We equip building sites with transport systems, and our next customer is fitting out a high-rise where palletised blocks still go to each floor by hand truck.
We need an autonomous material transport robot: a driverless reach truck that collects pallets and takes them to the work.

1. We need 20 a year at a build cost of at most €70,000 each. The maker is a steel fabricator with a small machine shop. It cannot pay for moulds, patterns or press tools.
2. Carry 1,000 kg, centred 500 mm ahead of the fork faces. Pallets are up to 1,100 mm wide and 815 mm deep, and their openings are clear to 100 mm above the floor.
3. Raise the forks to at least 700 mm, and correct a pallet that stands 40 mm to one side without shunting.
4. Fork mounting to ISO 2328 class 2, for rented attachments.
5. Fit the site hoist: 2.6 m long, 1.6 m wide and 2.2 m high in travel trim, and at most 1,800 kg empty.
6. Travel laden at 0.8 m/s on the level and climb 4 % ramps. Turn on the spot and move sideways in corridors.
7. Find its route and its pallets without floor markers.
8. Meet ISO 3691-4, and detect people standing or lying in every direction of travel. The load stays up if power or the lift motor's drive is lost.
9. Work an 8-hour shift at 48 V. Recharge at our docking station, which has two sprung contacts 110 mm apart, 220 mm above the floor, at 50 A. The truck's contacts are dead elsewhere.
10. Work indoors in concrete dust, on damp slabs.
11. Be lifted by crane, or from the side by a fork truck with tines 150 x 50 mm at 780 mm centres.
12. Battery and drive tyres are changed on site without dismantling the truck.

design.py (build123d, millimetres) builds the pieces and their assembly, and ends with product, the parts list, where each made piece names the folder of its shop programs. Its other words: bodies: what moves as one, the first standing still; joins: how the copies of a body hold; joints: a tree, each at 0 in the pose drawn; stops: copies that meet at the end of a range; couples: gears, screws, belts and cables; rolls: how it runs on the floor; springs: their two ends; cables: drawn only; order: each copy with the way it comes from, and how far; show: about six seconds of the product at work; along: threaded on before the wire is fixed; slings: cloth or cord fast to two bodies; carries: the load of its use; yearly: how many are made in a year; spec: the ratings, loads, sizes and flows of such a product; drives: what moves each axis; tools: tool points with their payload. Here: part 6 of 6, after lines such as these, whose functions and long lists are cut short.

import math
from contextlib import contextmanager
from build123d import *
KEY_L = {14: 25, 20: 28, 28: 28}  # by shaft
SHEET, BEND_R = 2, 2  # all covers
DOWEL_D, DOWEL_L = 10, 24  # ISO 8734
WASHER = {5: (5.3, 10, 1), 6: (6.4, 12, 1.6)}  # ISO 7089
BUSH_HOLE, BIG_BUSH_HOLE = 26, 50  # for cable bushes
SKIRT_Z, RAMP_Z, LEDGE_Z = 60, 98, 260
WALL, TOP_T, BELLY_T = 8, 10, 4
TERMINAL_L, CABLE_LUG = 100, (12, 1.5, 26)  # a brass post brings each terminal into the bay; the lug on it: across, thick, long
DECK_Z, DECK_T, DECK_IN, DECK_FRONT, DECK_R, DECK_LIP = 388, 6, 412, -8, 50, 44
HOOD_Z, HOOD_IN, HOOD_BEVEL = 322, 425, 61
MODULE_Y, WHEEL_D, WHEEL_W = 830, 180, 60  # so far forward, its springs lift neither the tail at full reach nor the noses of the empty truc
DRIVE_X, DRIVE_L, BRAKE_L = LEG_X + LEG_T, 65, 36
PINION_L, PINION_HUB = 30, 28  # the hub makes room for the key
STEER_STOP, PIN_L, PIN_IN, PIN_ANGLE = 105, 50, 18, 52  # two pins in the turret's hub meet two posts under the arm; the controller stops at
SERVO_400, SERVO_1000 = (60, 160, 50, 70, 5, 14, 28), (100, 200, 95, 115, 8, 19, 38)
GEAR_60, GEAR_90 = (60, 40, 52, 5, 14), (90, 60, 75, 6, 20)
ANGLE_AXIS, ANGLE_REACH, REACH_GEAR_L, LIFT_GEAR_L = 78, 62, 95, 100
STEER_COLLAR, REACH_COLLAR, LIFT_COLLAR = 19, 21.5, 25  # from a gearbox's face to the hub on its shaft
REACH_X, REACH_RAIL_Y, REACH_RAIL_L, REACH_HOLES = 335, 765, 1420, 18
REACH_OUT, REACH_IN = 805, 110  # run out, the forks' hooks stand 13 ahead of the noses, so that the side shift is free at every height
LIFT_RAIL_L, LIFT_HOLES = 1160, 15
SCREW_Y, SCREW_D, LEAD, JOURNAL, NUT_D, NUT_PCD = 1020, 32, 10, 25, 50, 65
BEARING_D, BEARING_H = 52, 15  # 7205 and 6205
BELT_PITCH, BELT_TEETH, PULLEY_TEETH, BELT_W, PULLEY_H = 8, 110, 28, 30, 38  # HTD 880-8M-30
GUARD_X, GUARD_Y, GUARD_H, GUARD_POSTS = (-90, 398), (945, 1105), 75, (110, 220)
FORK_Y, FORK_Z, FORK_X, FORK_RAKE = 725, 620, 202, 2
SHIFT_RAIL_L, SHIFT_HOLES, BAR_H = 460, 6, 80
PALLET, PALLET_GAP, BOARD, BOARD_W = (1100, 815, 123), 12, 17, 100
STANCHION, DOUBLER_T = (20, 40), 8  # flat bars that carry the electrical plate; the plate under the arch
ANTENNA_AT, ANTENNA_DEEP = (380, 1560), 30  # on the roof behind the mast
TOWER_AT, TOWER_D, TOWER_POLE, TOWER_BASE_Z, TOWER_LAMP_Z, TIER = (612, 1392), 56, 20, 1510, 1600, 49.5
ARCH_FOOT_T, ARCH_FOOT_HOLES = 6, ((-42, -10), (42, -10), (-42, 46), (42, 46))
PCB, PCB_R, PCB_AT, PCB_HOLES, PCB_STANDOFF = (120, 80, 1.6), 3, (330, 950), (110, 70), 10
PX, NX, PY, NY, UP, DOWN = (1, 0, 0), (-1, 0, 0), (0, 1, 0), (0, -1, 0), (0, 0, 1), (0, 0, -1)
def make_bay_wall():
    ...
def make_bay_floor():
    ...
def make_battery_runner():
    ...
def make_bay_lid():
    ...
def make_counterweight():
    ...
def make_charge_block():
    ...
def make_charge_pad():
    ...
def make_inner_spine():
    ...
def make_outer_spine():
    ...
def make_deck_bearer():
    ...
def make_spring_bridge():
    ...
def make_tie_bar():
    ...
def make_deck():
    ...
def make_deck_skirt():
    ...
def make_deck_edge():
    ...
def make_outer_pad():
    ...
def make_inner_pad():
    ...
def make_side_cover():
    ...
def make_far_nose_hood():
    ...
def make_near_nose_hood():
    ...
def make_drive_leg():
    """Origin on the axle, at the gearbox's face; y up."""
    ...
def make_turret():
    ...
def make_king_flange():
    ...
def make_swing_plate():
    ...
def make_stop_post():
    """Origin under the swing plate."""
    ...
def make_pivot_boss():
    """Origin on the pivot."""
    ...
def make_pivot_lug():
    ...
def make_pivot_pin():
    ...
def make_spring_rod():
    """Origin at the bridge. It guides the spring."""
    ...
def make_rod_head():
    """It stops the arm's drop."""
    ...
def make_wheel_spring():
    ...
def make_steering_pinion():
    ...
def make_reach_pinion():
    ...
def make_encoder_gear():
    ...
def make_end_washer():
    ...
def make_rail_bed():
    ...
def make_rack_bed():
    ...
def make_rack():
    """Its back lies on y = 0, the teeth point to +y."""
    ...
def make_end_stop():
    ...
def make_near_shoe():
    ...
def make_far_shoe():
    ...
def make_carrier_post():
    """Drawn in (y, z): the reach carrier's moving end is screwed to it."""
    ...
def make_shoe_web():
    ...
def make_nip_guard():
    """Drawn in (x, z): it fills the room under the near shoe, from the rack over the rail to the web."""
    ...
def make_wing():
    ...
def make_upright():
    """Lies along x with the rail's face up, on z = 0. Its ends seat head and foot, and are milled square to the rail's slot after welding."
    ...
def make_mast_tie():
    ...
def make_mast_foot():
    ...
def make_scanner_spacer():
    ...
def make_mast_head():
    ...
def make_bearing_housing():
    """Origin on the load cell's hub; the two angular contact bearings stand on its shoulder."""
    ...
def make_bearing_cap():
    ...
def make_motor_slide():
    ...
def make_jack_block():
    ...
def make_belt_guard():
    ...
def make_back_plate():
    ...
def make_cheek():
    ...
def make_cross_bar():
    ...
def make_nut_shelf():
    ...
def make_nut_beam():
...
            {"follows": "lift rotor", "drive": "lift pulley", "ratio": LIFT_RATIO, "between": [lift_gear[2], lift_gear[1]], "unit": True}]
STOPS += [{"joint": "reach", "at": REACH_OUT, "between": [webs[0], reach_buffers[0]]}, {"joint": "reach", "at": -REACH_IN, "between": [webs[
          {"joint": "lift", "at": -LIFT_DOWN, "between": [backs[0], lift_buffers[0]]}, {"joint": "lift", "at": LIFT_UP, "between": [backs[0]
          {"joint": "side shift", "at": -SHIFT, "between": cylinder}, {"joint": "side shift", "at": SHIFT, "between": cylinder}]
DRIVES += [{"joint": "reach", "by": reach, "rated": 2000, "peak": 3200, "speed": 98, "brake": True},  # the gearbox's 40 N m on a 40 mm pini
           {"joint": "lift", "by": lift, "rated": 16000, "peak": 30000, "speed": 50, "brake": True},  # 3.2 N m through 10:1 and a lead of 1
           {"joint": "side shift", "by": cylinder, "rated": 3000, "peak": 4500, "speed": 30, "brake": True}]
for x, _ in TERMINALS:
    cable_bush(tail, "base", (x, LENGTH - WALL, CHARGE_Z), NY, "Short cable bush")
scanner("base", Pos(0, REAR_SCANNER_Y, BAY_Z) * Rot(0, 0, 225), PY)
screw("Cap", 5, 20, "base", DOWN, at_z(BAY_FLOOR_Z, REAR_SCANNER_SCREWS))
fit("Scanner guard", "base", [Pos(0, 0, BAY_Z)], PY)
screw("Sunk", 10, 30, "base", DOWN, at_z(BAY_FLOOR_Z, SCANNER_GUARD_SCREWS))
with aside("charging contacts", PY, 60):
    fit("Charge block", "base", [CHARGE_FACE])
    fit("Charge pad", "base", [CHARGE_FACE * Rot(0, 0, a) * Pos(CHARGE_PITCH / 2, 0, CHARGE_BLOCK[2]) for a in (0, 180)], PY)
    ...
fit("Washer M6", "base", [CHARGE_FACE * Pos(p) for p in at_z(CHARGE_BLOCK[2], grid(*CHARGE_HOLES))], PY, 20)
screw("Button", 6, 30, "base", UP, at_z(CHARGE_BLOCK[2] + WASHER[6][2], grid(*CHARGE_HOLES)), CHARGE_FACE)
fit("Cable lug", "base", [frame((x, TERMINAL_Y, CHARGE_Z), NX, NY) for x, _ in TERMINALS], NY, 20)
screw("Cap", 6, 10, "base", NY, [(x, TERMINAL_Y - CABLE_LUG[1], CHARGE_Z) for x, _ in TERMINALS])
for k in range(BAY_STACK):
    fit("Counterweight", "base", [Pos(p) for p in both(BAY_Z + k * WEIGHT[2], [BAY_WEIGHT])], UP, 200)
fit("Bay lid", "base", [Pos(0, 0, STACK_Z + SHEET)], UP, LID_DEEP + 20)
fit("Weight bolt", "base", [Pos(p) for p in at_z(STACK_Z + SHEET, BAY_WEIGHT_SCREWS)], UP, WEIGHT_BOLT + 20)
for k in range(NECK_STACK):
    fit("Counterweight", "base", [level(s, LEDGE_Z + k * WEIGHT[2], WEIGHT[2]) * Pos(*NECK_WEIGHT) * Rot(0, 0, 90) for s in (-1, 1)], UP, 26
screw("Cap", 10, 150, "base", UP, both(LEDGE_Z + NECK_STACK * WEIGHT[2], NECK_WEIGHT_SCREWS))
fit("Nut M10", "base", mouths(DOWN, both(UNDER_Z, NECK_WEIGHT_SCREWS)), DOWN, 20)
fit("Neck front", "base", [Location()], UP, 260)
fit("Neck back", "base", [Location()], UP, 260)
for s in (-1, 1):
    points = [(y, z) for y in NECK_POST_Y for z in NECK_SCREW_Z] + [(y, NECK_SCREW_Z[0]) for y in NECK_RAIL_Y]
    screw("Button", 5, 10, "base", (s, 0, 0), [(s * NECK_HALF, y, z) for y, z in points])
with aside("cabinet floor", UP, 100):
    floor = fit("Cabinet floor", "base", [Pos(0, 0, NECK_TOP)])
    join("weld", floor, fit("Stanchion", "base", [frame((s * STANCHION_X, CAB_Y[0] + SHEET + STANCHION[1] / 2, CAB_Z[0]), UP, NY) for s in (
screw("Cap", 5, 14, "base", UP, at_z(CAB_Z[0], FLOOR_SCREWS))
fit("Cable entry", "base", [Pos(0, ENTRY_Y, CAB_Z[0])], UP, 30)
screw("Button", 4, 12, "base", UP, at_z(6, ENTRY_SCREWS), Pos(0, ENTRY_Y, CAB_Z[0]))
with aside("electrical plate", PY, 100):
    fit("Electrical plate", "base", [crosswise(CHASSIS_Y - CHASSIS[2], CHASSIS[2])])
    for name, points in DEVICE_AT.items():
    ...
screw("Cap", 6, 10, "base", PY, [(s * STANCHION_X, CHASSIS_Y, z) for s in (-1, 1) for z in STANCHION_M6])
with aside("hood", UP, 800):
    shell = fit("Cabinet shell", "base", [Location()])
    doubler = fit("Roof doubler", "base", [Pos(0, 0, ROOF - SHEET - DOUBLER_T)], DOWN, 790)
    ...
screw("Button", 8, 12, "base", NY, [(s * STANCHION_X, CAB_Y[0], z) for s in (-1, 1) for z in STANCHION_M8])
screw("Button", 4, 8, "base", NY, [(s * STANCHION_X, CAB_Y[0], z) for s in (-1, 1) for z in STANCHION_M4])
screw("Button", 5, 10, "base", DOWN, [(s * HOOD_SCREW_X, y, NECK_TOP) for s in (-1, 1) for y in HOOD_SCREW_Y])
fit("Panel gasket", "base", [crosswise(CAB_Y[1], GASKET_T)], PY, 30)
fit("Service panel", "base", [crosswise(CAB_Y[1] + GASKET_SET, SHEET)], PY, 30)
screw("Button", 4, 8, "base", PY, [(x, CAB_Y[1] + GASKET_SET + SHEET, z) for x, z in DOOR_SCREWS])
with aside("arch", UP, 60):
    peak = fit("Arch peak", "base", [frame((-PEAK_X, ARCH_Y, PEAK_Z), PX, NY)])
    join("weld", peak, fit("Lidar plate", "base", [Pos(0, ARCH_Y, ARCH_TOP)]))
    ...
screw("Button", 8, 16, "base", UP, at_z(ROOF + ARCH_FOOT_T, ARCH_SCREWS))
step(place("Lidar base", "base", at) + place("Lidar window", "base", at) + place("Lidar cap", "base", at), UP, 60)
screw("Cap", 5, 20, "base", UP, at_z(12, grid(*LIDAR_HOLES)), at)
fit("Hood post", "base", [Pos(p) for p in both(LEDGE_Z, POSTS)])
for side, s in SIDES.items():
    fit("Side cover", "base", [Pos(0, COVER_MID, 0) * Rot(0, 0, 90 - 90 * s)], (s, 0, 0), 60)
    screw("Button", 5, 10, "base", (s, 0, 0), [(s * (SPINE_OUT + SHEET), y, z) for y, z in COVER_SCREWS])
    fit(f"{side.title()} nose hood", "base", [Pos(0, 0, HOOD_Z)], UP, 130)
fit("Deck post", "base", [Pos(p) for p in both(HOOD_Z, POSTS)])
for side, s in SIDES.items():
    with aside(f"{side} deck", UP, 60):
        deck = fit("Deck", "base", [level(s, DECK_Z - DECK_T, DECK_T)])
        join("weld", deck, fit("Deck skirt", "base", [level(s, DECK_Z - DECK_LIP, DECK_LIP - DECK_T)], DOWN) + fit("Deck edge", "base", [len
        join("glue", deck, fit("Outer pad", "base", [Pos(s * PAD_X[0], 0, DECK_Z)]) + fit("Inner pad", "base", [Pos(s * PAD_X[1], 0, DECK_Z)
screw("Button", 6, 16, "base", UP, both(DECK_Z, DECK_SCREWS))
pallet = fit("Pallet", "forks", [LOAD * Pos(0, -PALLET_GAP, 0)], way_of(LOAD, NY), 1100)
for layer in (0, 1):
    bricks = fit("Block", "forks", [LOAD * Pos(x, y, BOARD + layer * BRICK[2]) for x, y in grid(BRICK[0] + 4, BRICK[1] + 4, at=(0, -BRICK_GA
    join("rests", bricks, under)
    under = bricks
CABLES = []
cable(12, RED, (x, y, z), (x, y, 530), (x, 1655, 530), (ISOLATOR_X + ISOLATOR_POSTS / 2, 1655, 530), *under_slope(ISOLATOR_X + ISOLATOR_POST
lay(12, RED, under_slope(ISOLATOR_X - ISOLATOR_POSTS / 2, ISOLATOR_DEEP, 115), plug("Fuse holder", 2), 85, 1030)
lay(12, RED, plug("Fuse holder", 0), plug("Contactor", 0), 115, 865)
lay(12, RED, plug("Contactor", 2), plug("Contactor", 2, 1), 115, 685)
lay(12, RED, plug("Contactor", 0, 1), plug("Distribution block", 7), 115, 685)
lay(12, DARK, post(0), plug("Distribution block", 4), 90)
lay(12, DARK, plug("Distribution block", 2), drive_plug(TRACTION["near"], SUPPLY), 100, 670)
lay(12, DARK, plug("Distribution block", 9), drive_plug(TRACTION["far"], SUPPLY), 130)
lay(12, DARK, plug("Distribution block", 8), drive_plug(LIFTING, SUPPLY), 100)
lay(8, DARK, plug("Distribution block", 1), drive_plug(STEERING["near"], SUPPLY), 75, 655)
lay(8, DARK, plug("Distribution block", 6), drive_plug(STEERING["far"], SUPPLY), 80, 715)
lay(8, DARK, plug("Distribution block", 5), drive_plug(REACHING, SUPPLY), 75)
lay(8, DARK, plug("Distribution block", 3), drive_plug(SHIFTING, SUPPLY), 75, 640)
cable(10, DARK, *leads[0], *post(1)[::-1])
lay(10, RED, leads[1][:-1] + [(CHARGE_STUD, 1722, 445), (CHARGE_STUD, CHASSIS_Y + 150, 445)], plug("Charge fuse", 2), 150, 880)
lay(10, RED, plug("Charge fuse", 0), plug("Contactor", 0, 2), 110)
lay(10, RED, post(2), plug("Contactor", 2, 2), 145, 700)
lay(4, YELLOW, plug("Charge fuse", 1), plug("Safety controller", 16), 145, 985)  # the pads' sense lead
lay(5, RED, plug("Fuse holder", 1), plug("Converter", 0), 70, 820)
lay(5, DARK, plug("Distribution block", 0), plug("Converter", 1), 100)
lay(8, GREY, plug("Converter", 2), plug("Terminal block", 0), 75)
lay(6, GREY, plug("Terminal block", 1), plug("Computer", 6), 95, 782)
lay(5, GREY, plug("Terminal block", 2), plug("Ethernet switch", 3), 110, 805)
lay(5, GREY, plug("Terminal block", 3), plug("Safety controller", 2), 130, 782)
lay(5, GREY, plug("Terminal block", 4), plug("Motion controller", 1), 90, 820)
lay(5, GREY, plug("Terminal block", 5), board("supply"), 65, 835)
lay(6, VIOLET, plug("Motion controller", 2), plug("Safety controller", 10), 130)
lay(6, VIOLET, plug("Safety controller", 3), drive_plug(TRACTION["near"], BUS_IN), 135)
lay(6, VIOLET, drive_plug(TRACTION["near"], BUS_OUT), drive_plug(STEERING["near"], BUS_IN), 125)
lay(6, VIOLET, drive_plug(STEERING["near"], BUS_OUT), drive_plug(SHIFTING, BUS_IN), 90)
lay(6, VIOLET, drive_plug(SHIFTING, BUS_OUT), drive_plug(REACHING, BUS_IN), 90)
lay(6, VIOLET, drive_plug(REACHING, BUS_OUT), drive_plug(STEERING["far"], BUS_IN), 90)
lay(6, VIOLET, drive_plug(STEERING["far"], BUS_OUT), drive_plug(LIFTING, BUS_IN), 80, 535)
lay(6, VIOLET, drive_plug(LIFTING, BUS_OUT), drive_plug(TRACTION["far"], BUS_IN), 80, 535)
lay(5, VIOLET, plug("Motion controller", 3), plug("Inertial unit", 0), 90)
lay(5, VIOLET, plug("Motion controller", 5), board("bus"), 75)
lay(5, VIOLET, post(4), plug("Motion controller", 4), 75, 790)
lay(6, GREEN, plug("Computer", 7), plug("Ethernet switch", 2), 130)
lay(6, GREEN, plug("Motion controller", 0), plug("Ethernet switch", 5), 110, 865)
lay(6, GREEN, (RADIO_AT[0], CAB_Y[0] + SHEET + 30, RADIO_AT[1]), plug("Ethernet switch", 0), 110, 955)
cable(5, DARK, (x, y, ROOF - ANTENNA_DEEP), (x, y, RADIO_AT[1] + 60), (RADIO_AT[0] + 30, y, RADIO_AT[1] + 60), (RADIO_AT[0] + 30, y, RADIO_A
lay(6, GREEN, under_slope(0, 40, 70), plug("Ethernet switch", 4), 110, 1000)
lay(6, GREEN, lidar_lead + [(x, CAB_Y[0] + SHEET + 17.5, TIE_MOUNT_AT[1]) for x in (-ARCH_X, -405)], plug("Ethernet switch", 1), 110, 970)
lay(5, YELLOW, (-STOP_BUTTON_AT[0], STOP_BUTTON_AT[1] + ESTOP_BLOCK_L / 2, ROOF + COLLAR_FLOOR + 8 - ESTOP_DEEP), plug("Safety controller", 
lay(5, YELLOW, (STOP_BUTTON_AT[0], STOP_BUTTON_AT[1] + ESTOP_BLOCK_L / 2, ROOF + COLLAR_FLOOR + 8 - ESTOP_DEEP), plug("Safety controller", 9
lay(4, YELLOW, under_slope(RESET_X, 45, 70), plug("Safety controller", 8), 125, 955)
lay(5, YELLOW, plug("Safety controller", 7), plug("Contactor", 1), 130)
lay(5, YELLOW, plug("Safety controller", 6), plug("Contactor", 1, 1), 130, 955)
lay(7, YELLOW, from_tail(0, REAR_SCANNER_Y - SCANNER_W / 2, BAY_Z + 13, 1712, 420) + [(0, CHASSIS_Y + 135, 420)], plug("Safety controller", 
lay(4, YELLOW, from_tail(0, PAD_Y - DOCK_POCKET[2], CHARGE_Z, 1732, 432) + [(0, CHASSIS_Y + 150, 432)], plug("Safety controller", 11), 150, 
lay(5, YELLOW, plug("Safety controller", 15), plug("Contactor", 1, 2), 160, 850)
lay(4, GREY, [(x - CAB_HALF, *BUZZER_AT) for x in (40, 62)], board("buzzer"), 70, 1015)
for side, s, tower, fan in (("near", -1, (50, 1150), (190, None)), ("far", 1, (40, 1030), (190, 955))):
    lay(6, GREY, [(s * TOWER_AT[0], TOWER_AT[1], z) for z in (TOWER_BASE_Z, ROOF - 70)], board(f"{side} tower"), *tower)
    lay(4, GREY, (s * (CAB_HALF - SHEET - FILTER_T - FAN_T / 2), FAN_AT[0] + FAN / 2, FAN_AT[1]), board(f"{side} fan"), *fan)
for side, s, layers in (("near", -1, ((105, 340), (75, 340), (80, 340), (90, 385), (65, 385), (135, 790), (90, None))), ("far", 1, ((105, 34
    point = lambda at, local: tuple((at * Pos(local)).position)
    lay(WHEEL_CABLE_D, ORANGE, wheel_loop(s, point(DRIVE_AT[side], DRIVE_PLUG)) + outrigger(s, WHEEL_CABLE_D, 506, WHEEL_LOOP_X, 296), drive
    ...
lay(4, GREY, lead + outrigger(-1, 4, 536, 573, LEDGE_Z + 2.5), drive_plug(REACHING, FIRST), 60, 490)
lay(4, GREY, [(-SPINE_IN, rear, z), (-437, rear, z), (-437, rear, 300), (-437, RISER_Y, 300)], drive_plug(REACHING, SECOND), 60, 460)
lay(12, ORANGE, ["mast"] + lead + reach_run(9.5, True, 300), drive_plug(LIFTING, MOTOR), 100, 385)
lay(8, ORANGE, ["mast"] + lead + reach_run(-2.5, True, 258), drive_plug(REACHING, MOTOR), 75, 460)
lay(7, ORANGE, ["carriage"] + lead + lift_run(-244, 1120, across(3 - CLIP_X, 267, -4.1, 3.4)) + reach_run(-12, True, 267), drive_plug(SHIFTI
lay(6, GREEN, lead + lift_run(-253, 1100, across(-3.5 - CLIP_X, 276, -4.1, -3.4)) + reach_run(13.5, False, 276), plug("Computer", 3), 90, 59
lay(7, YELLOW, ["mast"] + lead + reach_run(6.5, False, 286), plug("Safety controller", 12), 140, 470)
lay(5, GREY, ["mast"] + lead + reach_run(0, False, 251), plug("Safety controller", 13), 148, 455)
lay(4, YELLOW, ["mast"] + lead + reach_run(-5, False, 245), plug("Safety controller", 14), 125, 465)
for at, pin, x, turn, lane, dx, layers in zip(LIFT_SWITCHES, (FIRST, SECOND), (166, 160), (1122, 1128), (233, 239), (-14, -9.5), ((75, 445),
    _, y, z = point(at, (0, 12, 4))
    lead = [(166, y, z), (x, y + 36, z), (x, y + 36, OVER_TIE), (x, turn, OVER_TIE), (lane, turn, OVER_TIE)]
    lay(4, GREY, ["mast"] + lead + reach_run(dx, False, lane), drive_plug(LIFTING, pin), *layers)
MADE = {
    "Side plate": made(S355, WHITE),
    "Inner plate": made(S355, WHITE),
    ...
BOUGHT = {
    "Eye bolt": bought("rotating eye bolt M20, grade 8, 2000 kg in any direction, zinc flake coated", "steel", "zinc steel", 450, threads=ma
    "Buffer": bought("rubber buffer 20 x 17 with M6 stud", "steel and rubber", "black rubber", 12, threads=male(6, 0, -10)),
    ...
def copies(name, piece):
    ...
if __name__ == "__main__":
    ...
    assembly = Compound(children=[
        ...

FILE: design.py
        *copies("Bay wall", make_bay_wall()),  # Bay wall
        *copies("Bay floor", make_bay_floor()),  # Bay floor
        *copies("Battery runner", make_battery_runner()),  # Battery runner
        *copies("Bay lid", make_bay_lid()),  # Bay lid
        *copies("Counterweight", make_counterweight()),  # Counterweight
        *copies("Charge block", make_charge_block()),  # Charge block
        *copies("Charge pad", make_charge_pad()),  # Charge pad
        *copies("Inner spine", make_inner_spine()),  # Inner spine
        *copies("Outer spine", make_outer_spine()),  # Outer spine
        *copies("Deck bearer", make_deck_bearer()),  # Deck bearer
        *copies("Tie bar", make_tie_bar()),  # Tie bar
        *copies("Spring bridge", make_spring_bridge()),  # Spring bridge
        *copies("Deck", make_deck()),  # Deck
        *copies("Deck skirt", make_deck_skirt()),  # Deck skirt
        *copies("Deck edge", make_deck_edge()),  # Deck edge
        *copies("Outer pad", make_outer_pad()),  # Outer pad
        *copies("Inner pad", make_inner_pad()),  # Inner pad
        *copies("Side cover", make_side_cover()),  # Side cover
        *copies("Far nose hood", make_far_nose_hood()),  # Far nose hood
        *copies("Near nose hood", make_near_nose_hood()),  # Near nose hood
        *copies("Drive leg", make_drive_leg()),  # Drive leg
        *copies("Turret", make_turret()),  # Turret
        *copies("King flange", make_king_flange()),  # King flange
        *copies("Swing plate", make_swing_plate()),  # Swing plate
        *copies("Stop post", make_stop_post()),  # Stop post
        *copies("Pivot boss", make_pivot_boss()),  # Pivot boss
        *copies("Pivot lug", make_pivot_lug()),  # Pivot lug
        *copies("Pivot pin", make_pivot_pin()),  # Pivot pin
        *copies("Spring rod", make_spring_rod()),  # Spring rod
        *copies("Rod head", make_rod_head()),  # Rod head
        *copies("Wheel spring", make_wheel_spring()),  # Wheel spring
        *copies("Steering pinion", make_steering_pinion()),  # Steering pinion
        *copies("Reach pinion", make_reach_pinion()),  # Reach pinion
        *copies("Encoder gear", make_encoder_gear()),  # Encoder gear
        *copies("End washer", make_end_washer()),  # End washer
        *copies("Rail bed", make_rail_bed()),  # Rail bed
        *copies("Rack bed", make_rack_bed()),  # Rack bed
        *copies("Rack", make_rack()),  # Rack
        *copies("End stop", make_end_stop()),  # End stop
        *copies("Near shoe", make_near_shoe()),  # Near shoe
        *copies("Far shoe", make_far_shoe()),  # Far shoe
        *copies("Carrier post", make_carrier_post()),  # Carrier post
        *copies("Shoe web", make_shoe_web()),  # Shoe web
        *copies("Nip guard", make_nip_guard()),  # Nip guard
        *copies("Wing", make_wing()),  # Wing
        *copies("Upright", make_upright()),  # Upright
        *copies("Mast tie", make_mast_tie()),  # Mast tie
        *copies("Mast foot", make_mast_foot()),  # Mast foot
        *copies("Scanner spacer", make_scanner_spacer()),  # Scanner spacer
        *copies("Mast head", make_mast_head()),  # Mast head
        *copies("Bearing housing", make_bearing_housing()),  # Bearing housing
        *copies("Bearing cap", make_bearing_cap()),  # Bearing cap
        *copies("Motor slide", make_motor_slide()),  # Motor slide
        *copies("Jack block", make_jack_block()),  # Jack block
        *copies("Belt guard", make_belt_guard()),  # Belt guard
        *copies("Back plate", make_back_plate()),  # Back plate
        *copies("Cheek", make_cheek()),  # Cheek
        *copies("Cross bar", make_cross_bar()),  # Cross bar
        *copies("Nut shelf", make_nut_shelf()),  # Nut shelf
        *copies("Nut beam", make_nut_beam()),  # Nut beam
        *copies("Nut gusset", make_nut_gusset()),  # Nut gusset
        *copies("Carrier arm", make_carrier_arm()),  # Carrier arm
        *copies("Fork plate", make_fork_plate()),  # Fork plate
        *copies("Shift lug", make_shift_lug()),  # Shift lug
        *copies("Backrest bar", make_backrest_bar()),  # Backrest bar
        *copies("Backrest", make_backrest()),  # Backrest
        *copies("Neck post", make_neck_post()),  # Neck post
        *copies("Neck rail", make_neck_rail()),  # Neck rail
        *copies("Neck front", make_neck_front()),  # Neck front
        *copies("Neck back", make_neck_back()),  # Neck back
        *copies("Cabinet floor", make_cabinet_floor()),  # Cabinet floor
        *copies("Stanchion", make_stanchion()),  # Stanchion
        *copies("Electrical plate", make_electrical_plate()),  # Electrical plate
        *copies("Cabinet shell", make_cabinet_shell()),  # Cabinet shell
        *copies("Near cabinet side", make_near_cabinet_side()),  # Near cabinet side
        *copies("Far cabinet side", make_far_cabinet_side()),  # Far cabinet side
        *copies("Port cover", make_port_cover()),  # Port cover
        *copies("Port frame", make_port_frame()),  # Port frame
        *copies("Cabinet back", make_cabinet_back()),  # Cabinet back
        *copies("Service panel", make_service_panel()),  # Service panel
        *copies("Panel gasket", make_panel_gasket()),  # Panel gasket
        *copies("Roof doubler", make_roof_doubler()),  # Roof doubler
        *copies("Hood foot", make_hood_foot()),  # Hood foot
        *copies("Arch leg", make_arch_leg()),  # Arch leg
        *copies("Arch rafter", make_arch_rafter()),  # Arch rafter
        *copies("Arch peak", make_arch_peak()),  # Arch peak
        *copies("Arch foot", make_arch_foot()),  # Arch foot
        *copies("Lidar plate", make_lidar_plate()),  # Lidar plate
        *copies("Interface board", make_interface_board()),  # Interface board
        *copies("Eye bolt", make_eye_bolt()),  # Eye bolt
        *copies("Buffer", make_buffer()),  # Buffer
        *copies("Pivot bush", make_pivot_bush()),  # Pivot bush
        *copies("Dowel", make_dowel(DOWEL_D, DOWEL_L)),  # Dowel
        *copies("Stop pin", make_dowel(DOWEL_D + 0.01, PIN_L)),  # Stop pin
        *copies("Washer M5", ring(*WASHER[5])),  # Washer M5
        *copies("Washer M6", ring(*WASHER[6])),  # Washer M6
        *copies("Cable bush", make_cable_bush(BUSH_HOLE, DOUBLER_T + SHEET + ARCH_FOOT_T)),  # Cable bush
        *copies("Big cable bush", make_cable_bush(BIG_BUSH_HOLE, TOP_T)),  # Big cable bush
        *copies("Short cable bush", make_cable_bush(BUSH_HOLE, WALL)),  # Short cable bush
        *copies("Key 5x25", make_key(14, KEY_L[14])),  # Key 5x25
        *copies("Key 6x28", make_key(20, KEY_L[20])),  # Key 6x28
        *copies("Key 8x28", make_key(28, KEY_L[28])),  # Key 8x28
        *copies("Nut M4", hexagon_nut(7, 3.2, 4)),  # Nut M4
        *copies("Nut M10", hexagon_nut(16, 8.4, 10)),  # Nut M10
        *copies("Weight bolt", make_weight_bolt()),  # Weight bolt
        *copies("Cable tie", make_cable_tie()),  # Cable tie
        *copies("Lock nut", make_lock_nut()),  # Lock nut
        *copies("Circlip", make_circlip()),  # Circlip
        *copies("Hood post", make_standoff(6, 13, HOOD_Z - SHEET - LEDGE_Z)),  # Hood post
        *copies("Deck post", make_standoff(6, 13, DECK_Z - DECK_T - HOOD_Z)),  # Deck post
        *copies("Guard post", make_standoff(6, 13, GUARD_H)),  # Guard post
        *copies("Board standoff", make_standoff(3, 5.5, PCB_STANDOFF)),  # Board standoff
        *copies("Terminal post", make_standoff(6, 10, TERMINAL_L)),  # Terminal post
        *copies("Cable lug", make_cable_lug()),  # Cable lug
        *copies("Track roller", make_track_roller()),  # Track roller
        *copies("Slewing outer ring", make_slewing_outer_ring()),  # Slewing outer ring
        *copies("Slewing inner ring", make_slewing_inner_ring()),  # Slewing inner ring
        *copies("Foot bearing inner ring", bearing_ring(JOURNAL, 33.6)),  # Foot bearing inner ring
        *copies("Foot bearing outer ring", bearing_ring(BEARING_D, 34.1)),  # Foot bearing outer ring
        *copies("Thrust bearing inner ring", bearing_ring(JOURNAL, 38)),  # Thrust bearing inner ring
        *copies("Thrust bearing outer ring", bearing_ring(BEARING_D, 38.1)),  # Thrust bearing outer ring
        *copies("Reach rail", make_rail(REACH_RAIL_L, REACH_HOLES)),  # Reach rail
        *copies("Lift rail", make_rail(LIFT_RAIL_L, LIFT_HOLES)),  # Lift rail
        *copies("Shift rail", make_rail(SHIFT_RAIL_L, SHIFT_HOLES)),  # Shift rail
        *copies("Rail block", make_rail_block()),  # Rail block
        *copies("Ball screw", make_ball_screw()),  # Ball screw
        *copies("Ball nut", make_ball_nut()),  # Ball nut
        *copies("Screw brake", make_screw_brake()),  # Screw brake
        *copies("Screw brake disc", make_screw_brake_disc()),  # Screw brake disc
        *copies("Load sensor", make_load_sensor()),  # Load sensor
        *copies("Pulley", make_pulley()),  # Pulley
        *copies("Belt", make_belt()),  # Belt
        *copies("Servo 400", make_servo(SERVO_400)),  # Servo 400
        *copies("Servo 400 rotor", make_servo_rotor(SERVO_400)),  # Servo 400 rotor
        *copies("Servo 1000", make_servo(SERVO_1000)),  # Servo 1000
        *copies("Servo 1000 rotor", make_servo_rotor(SERVO_1000)),  # Servo 1000 rotor
        *copies("Angle gearbox", make_angle_gearbox()),  # Angle gearbox
        *copies("Angle gearbox output", make_gearbox_output(GEAR_60, STEER_COLLAR, PINION_L, ANGLE_AXIS + 13)),  # Angle gearbox output
        *copies("Angle gearbox input", make_gearbox_input(SERVO_400, ANGLE_REACH - 22, False)),  # Angle gearbox input
        *copies("Reach gearbox", make_gearbox(GEAR_60, SERVO_400, REACH_GEAR_L)),  # Reach gearbox
        *copies("Reach gearbox output", make_gearbox_output(GEAR_60, REACH_COLLAR, PINION_L, REACH_GEAR_L - sun_end(SERVO_400) - 1)),  # Reach gearbox output
        *copies("Reach gearbox input", make_gearbox_input(SERVO_400, sun_end(SERVO_400))),  # Reach gearbox input
        *copies("Lift gearbox", make_gearbox(GEAR_90, SERVO_1000, LIFT_GEAR_L)),  # Lift gearbox
        *copies("Lift gearbox output", make_gearbox_output(GEAR_90, LIFT_COLLAR, PULLEY_H, LIFT_GEAR_L - sun_end(SERVO_1000) - 1)),  # Lift gearbox output
        *copies("Lift gearbox input", make_gearbox_input(SERVO_1000, sun_end(SERVO_1000))),  # Lift gearbox input
        *copies("Hub gearbox", make_hub_gearbox()),  # Hub gearbox
        *copies("Hub gearbox output", make_hub_output()),  # Hub gearbox output
        *copies("Hub gearbox input", make_gearbox_input(SERVO_FLAT, DRIVE_X + 6)),  # Hub gearbox input
        *copies("Wheel centre", make_wheel_centre()),  # Wheel centre
        *copies("Drive tyre", tread(WHEEL_D, WHEEL_W, WHEEL_D - 30)),  # Drive tyre
        *copies("Drive motor", make_drive_motor()),  # Drive motor
        *copies("Drive motor rotor", make_drive_rotor()),  # Drive motor rotor
        *copies("Brake", make_brake()),  # Brake
        *copies("Brake disc", make_brake_disc()),  # Brake disc
        *copies("Pulse encoder", make_pulse_encoder()),  # Pulse encoder
        *copies("Motor cap", make_motor_cap()),  # Motor cap
        *copies("Angle encoder", make_angle_encoder()),  # Angle encoder
        *copies("Encoder shaft", make_encoder_shaft()),  # Encoder shaft
        *copies("Shift cylinder", make_shift_cylinder()),  # Shift cylinder
        *copies("Shift rod", make_shift_rod()),  # Shift rod
        *copies("Castor plate", make_castor_plate()),  # Castor plate
        *copies("Castor body", make_castor_body()),  # Castor body
        *copies("Castor wheel", make_castor_wheel()),  # Castor wheel
        *copies("Castor tyre", make_castor_tyre()),  # Castor tyre
        *copies("Fork", make_fork()),  # Fork
        *copies("Lift carrier", make_lift_carrier()),  # Lift carrier
        *copies("Reach carrier", make_reach_carrier()),  # Reach carrier
        *copies("Scanner base", make_scanner_base()),  # Scanner base
        *copies("Scanner head", make_scanner_head()),  # Scanner head
        *copies("Scanner plug", make_scanner_plug()),  # Scanner plug
        *copies("Depth camera", make_depth_camera()),  # Depth camera
        *copies("Pallet camera", make_depth_camera()),  # Pallet camera
        *copies("Lidar base", make_lidar_base()),  # Lidar base
        *copies("Lidar window", make_lidar_window()),  # Lidar window
        *copies("Lidar cap", make_lidar_cap()),  # Lidar cap
        *copies("Tower pole", make_tower_pole()),  # Tower pole
        *copies("Tower body", make_tower_body()),  # Tower body
        *copies("Tower lens", ring(30, TOWER_D, TIER - 8)),  # Tower lens
        *copies("Tower nut", hexagon_nut(27, 8, TOWER_POLE)),  # Tower nut
        *copies("Stop collar", make_stop_collar()),  # Stop collar
        *copies("Stop button", make_estop_body()),  # Stop button
        *copies("Stop button nut", make_estop_nut()),  # Stop button nut
        *copies("Stop button contacts", make_estop_contacts()),  # Stop button contacts
        *copies("Stop button head", make_estop_head()),  # Stop button head
        *copies("Reset button", panel_unit(29.5, 12, 45)),  # Reset button
        *copies("Buzzer", panel_unit(28, 4, 40)),  # Buzzer
        *copies("Isolator", make_isolator()),  # Isolator
        *copies("Isolator handle", make_isolator_handle()),  # Isolator handle
        *copies("Cable clip", make_clip_band("Cable clip")),  # Cable clip
        *copies("Cable clip 6", make_clip_band("Cable clip 6")),  # Cable clip 6
        *copies("Cable clip 8", make_clip_band("Cable clip 8")),  # Cable clip 8
        *copies("Cable clip 18", make_clip_band("Cable clip 18")),  # Cable clip 18
        *copies("Panel nut", hexagon_nut(27, 6, 22)),  # Panel nut
        *copies("Screen", make_screen()),  # Screen
        *copies("Fan", make_fan()),  # Fan
        *copies("Fan guard", make_fan_guard()),  # Fan guard
        *copies("Fan filter", make_fan_filter()),  # Fan filter
        *copies("Cable entry", make_cable_entry()),  # Cable entry
        *copies("Antenna", panel_unit(60, 22, ANTENNA_DEEP)),  # Antenna
        *copies("Radio", make_radio()),  # Radio
        *copies("Tie mount", make_tie_mount()),  # Tie mount
        *copies("End switch", make_end_switch()),  # End switch
        *copies("Dock switch", make_dock_switch()),  # Dock switch
        *copies("Battery", make_battery()),  # Battery
        *copies("Battery plug", make_battery_plug()),  # Battery plug
        *copies("Large drive", make_device("Large drive")),  # Large drive
        *copies("Small drive", make_device("Small drive")),  # Small drive
        *copies("Computer", make_device("Computer")),  # Computer
        *copies("Ethernet switch", make_device("Ethernet switch")),  # Ethernet switch
        *copies("Safety controller", make_device("Safety controller")),  # Safety controller
        *copies("Motion controller", make_device("Motion controller")),  # Motion controller
        *copies("Converter", make_device("Converter")),  # Converter
        *copies("Contactor", make_device("Contactor")),  # Contactor
        *copies("Fuse holder", make_device("Fuse holder")),  # Fuse holder
        *copies("Charge fuse", make_device("Charge fuse")),  # Charge fuse
        *copies("Distribution block", make_device("Distribution block")),  # Distribution block
        *copies("Terminal block", make_device("Terminal block")),  # Terminal block
        *copies("Inertial unit", make_device("Inertial unit")),  # Inertial unit
        *copies("Pallet", make_pallet()),  # Pallet
        *copies("Block", make_brick()),  # Block
        *copies("Button screw M4x8", make_button_screw(4, 8)),  # Button screw M4x8
        *copies("Button screw M4x12", make_button_screw(4, 12)),  # Button screw M4x12
        *copies("Button screw M4x20", make_button_screw(4, 20)),  # Button screw M4x20
        *copies("Button screw M4x45", make_button_screw(4, 45)),  # Button screw M4x45

        *copies("Button screw M5x10", make_button_screw(5, 10)),  # Button screw M5x10
        *copies("Button screw M6x12", make_button_screw(6, 12)),  # Button screw M6x12
        *copies("Button screw M6x16", make_button_screw(6, 16)),  # Button screw M6x16
        *copies("Button screw M6x30", make_button_screw(6, 30)),  # Button screw M6x30
        *copies("Button screw M8x12", make_button_screw(8, 12)),  # Button screw M8x12
        *copies("Button screw M8x16", make_button_screw(8, 16)),  # Button screw M8x16
        *copies("Button screw M8x20", make_button_screw(8, 20)),  # Button screw M8x20
        *copies("Button screw M10x25", make_button_screw(10, 25)),  # Button screw M10x25
        *copies("Cap screw M3x6", make_cap_screw(3, 6)),  # Cap screw M3x6
        *copies("Cap screw M3x10", make_cap_screw(3, 10)),  # Cap screw M3x10
        *copies("Cap screw M4x8", make_cap_screw(4, 8)),  # Cap screw M4x8
        *copies("Cap screw M4x12", make_cap_screw(4, 12)),  # Cap screw M4x12
        *copies("Cap screw M4x16", make_cap_screw(4, 16)),  # Cap screw M4x16
        *copies("Cap screw M4x45", make_cap_screw(4, 45)),  # Cap screw M4x45
        *copies("Cap screw M5x14", make_cap_screw(5, 14)),  # Cap screw M5x14
        *copies("Cap screw M5x20", make_cap_screw(5, 20)),  # Cap screw M5x20
        *copies("Cap screw M6x10", make_cap_screw(6, 10)),  # Cap screw M6x10
        *copies("Cap screw M6x25", make_cap_screw(6, 25)),  # Cap screw M6x25
        *copies("Cap screw M6x55", make_cap_screw(6, 55)),  # Cap screw M6x55
        *copies("Cap screw M6x80", make_cap_screw(6, 80)),  # Cap screw M6x80
        *copies("Cap screw M8x16", make_cap_screw(8, 16)),  # Cap screw M8x16
        *copies("Cap screw M8x20", make_cap_screw(8, 20)),  # Cap screw M8x20
        *copies("Cap screw M8x25", make_cap_screw(8, 25)),  # Cap screw M8x25
        *copies("Cap screw M8x30", make_cap_screw(8, 30)),  # Cap screw M8x30
        *copies("Cap screw M8x35", make_cap_screw(8, 35)),  # Cap screw M8x35
        *copies("Cap screw M8x45", make_cap_screw(8, 45)),  # Cap screw M8x45
        *copies("Cap screw M10x45", make_cap_screw(10, 45)),  # Cap screw M10x45
        *copies("Cap screw M10x50", make_cap_screw(10, 50)),  # Cap screw M10x50
        *copies("Cap screw M10x70", make_cap_screw(10, 70)),  # Cap screw M10x70
        *copies("Cap screw M10x150", make_cap_screw(10, 150)),  # Cap screw M10x150
        *copies("Cap screw M12x30", make_cap_screw(12, 30)),  # Cap screw M12x30
        *copies("Set screw M4x8", make_set_screw(4, 8)),  # Set screw M4x8
        *copies("Set screw M6x30", make_set_screw(6, 30)),  # Set screw M6x30
        *copies("Set screw M8x12", make_set_screw(8, 12)),  # Set screw M8x12
        *copies("Sunk screw M3x20", make_sunk_screw(3, 20)),  # Sunk screw M3x20
        *copies("Sunk screw M4x14", make_sunk_screw(4, 14)),  # Sunk screw M4x14
        *copies("Sunk screw M5x25", make_sunk_screw(5, 25)),  # Sunk screw M5x25
        *copies("Sunk screw M5x30", make_sunk_screw(5, 30)),  # Sunk screw M5x30
        *copies("Sunk screw M5x40", make_sunk_screw(5, 40)),  # Sunk screw M5x40
        *copies("Sunk screw M6x25", make_sunk_screw(6, 25)),  # Sunk screw M6x25
        *copies("Sunk screw M8x20", make_sunk_screw(8, 20)),  # Sunk screw M8x20
        *copies("Sunk screw M8x30", make_sunk_screw(8, 30)),  # Sunk screw M8x30
        *copies("Sunk screw M10x30", make_sunk_screw(10, 30)),  # Sunk screw M10x30
        *copies("Sunk screw M12x45", make_sunk_screw(12, 45)),  # Sunk screw M12x45
    ])

product = {
    "name": "Autonomous material transport robot",
    "yearly": 20,
    "pieces": {**{name: {"folder": name.lower().replace(" ", "_"), **entry} for name, entry in MADE.items()}, **BOUGHT, **FASTENERS},
    "bodies": BODIES,
    "joins": JOINS,
    "joints": JOINTS,
    "stops": STOPS,
    "couples": COUPLES,
    "springs": SPRINGS,
    "slings": [[lift_carrier[0], "mast", "carriage"], [reach_carrier[0], "base", "mast"]],
    "drives": DRIVES,
    "rolls": {"along": list(NY), "wheels": WHEELS},
    "tools": [{"on": forks[0], "at": [0, FORK_Y - 500, FORK_Z + BOARD], "payload_kg": 1000}],
    "carries": [{"on": forks, "newtons": 9810}],
    "cables": CABLES,
    "order": BENCHES[0],
    "show": [
        {"move": {"near steer": 90, "far steer": 90}, "seconds": 0.7},
        {"move": {"near steer": 0, "far steer": 0}, "seconds": 0.7},
        {"move": {"roll": 400, "lift": 120, "side shift": 40}, "seconds": 1.2},
        {"move": {"reach": REACH_OUT, "side shift": 0}, "seconds": 1.4},
        {"move": {"lift": -500}, "seconds": 1.2},
        {"move": {"lift": 0}, "seconds": 1},
        {"move": {"reach": 0}, "seconds": 1.2},
        {"move": {"roll": 0}, "seconds": 0.8},
    ],
    "spec": {"grams": 1400000, "volts": 48, "run_hours": 8},
}
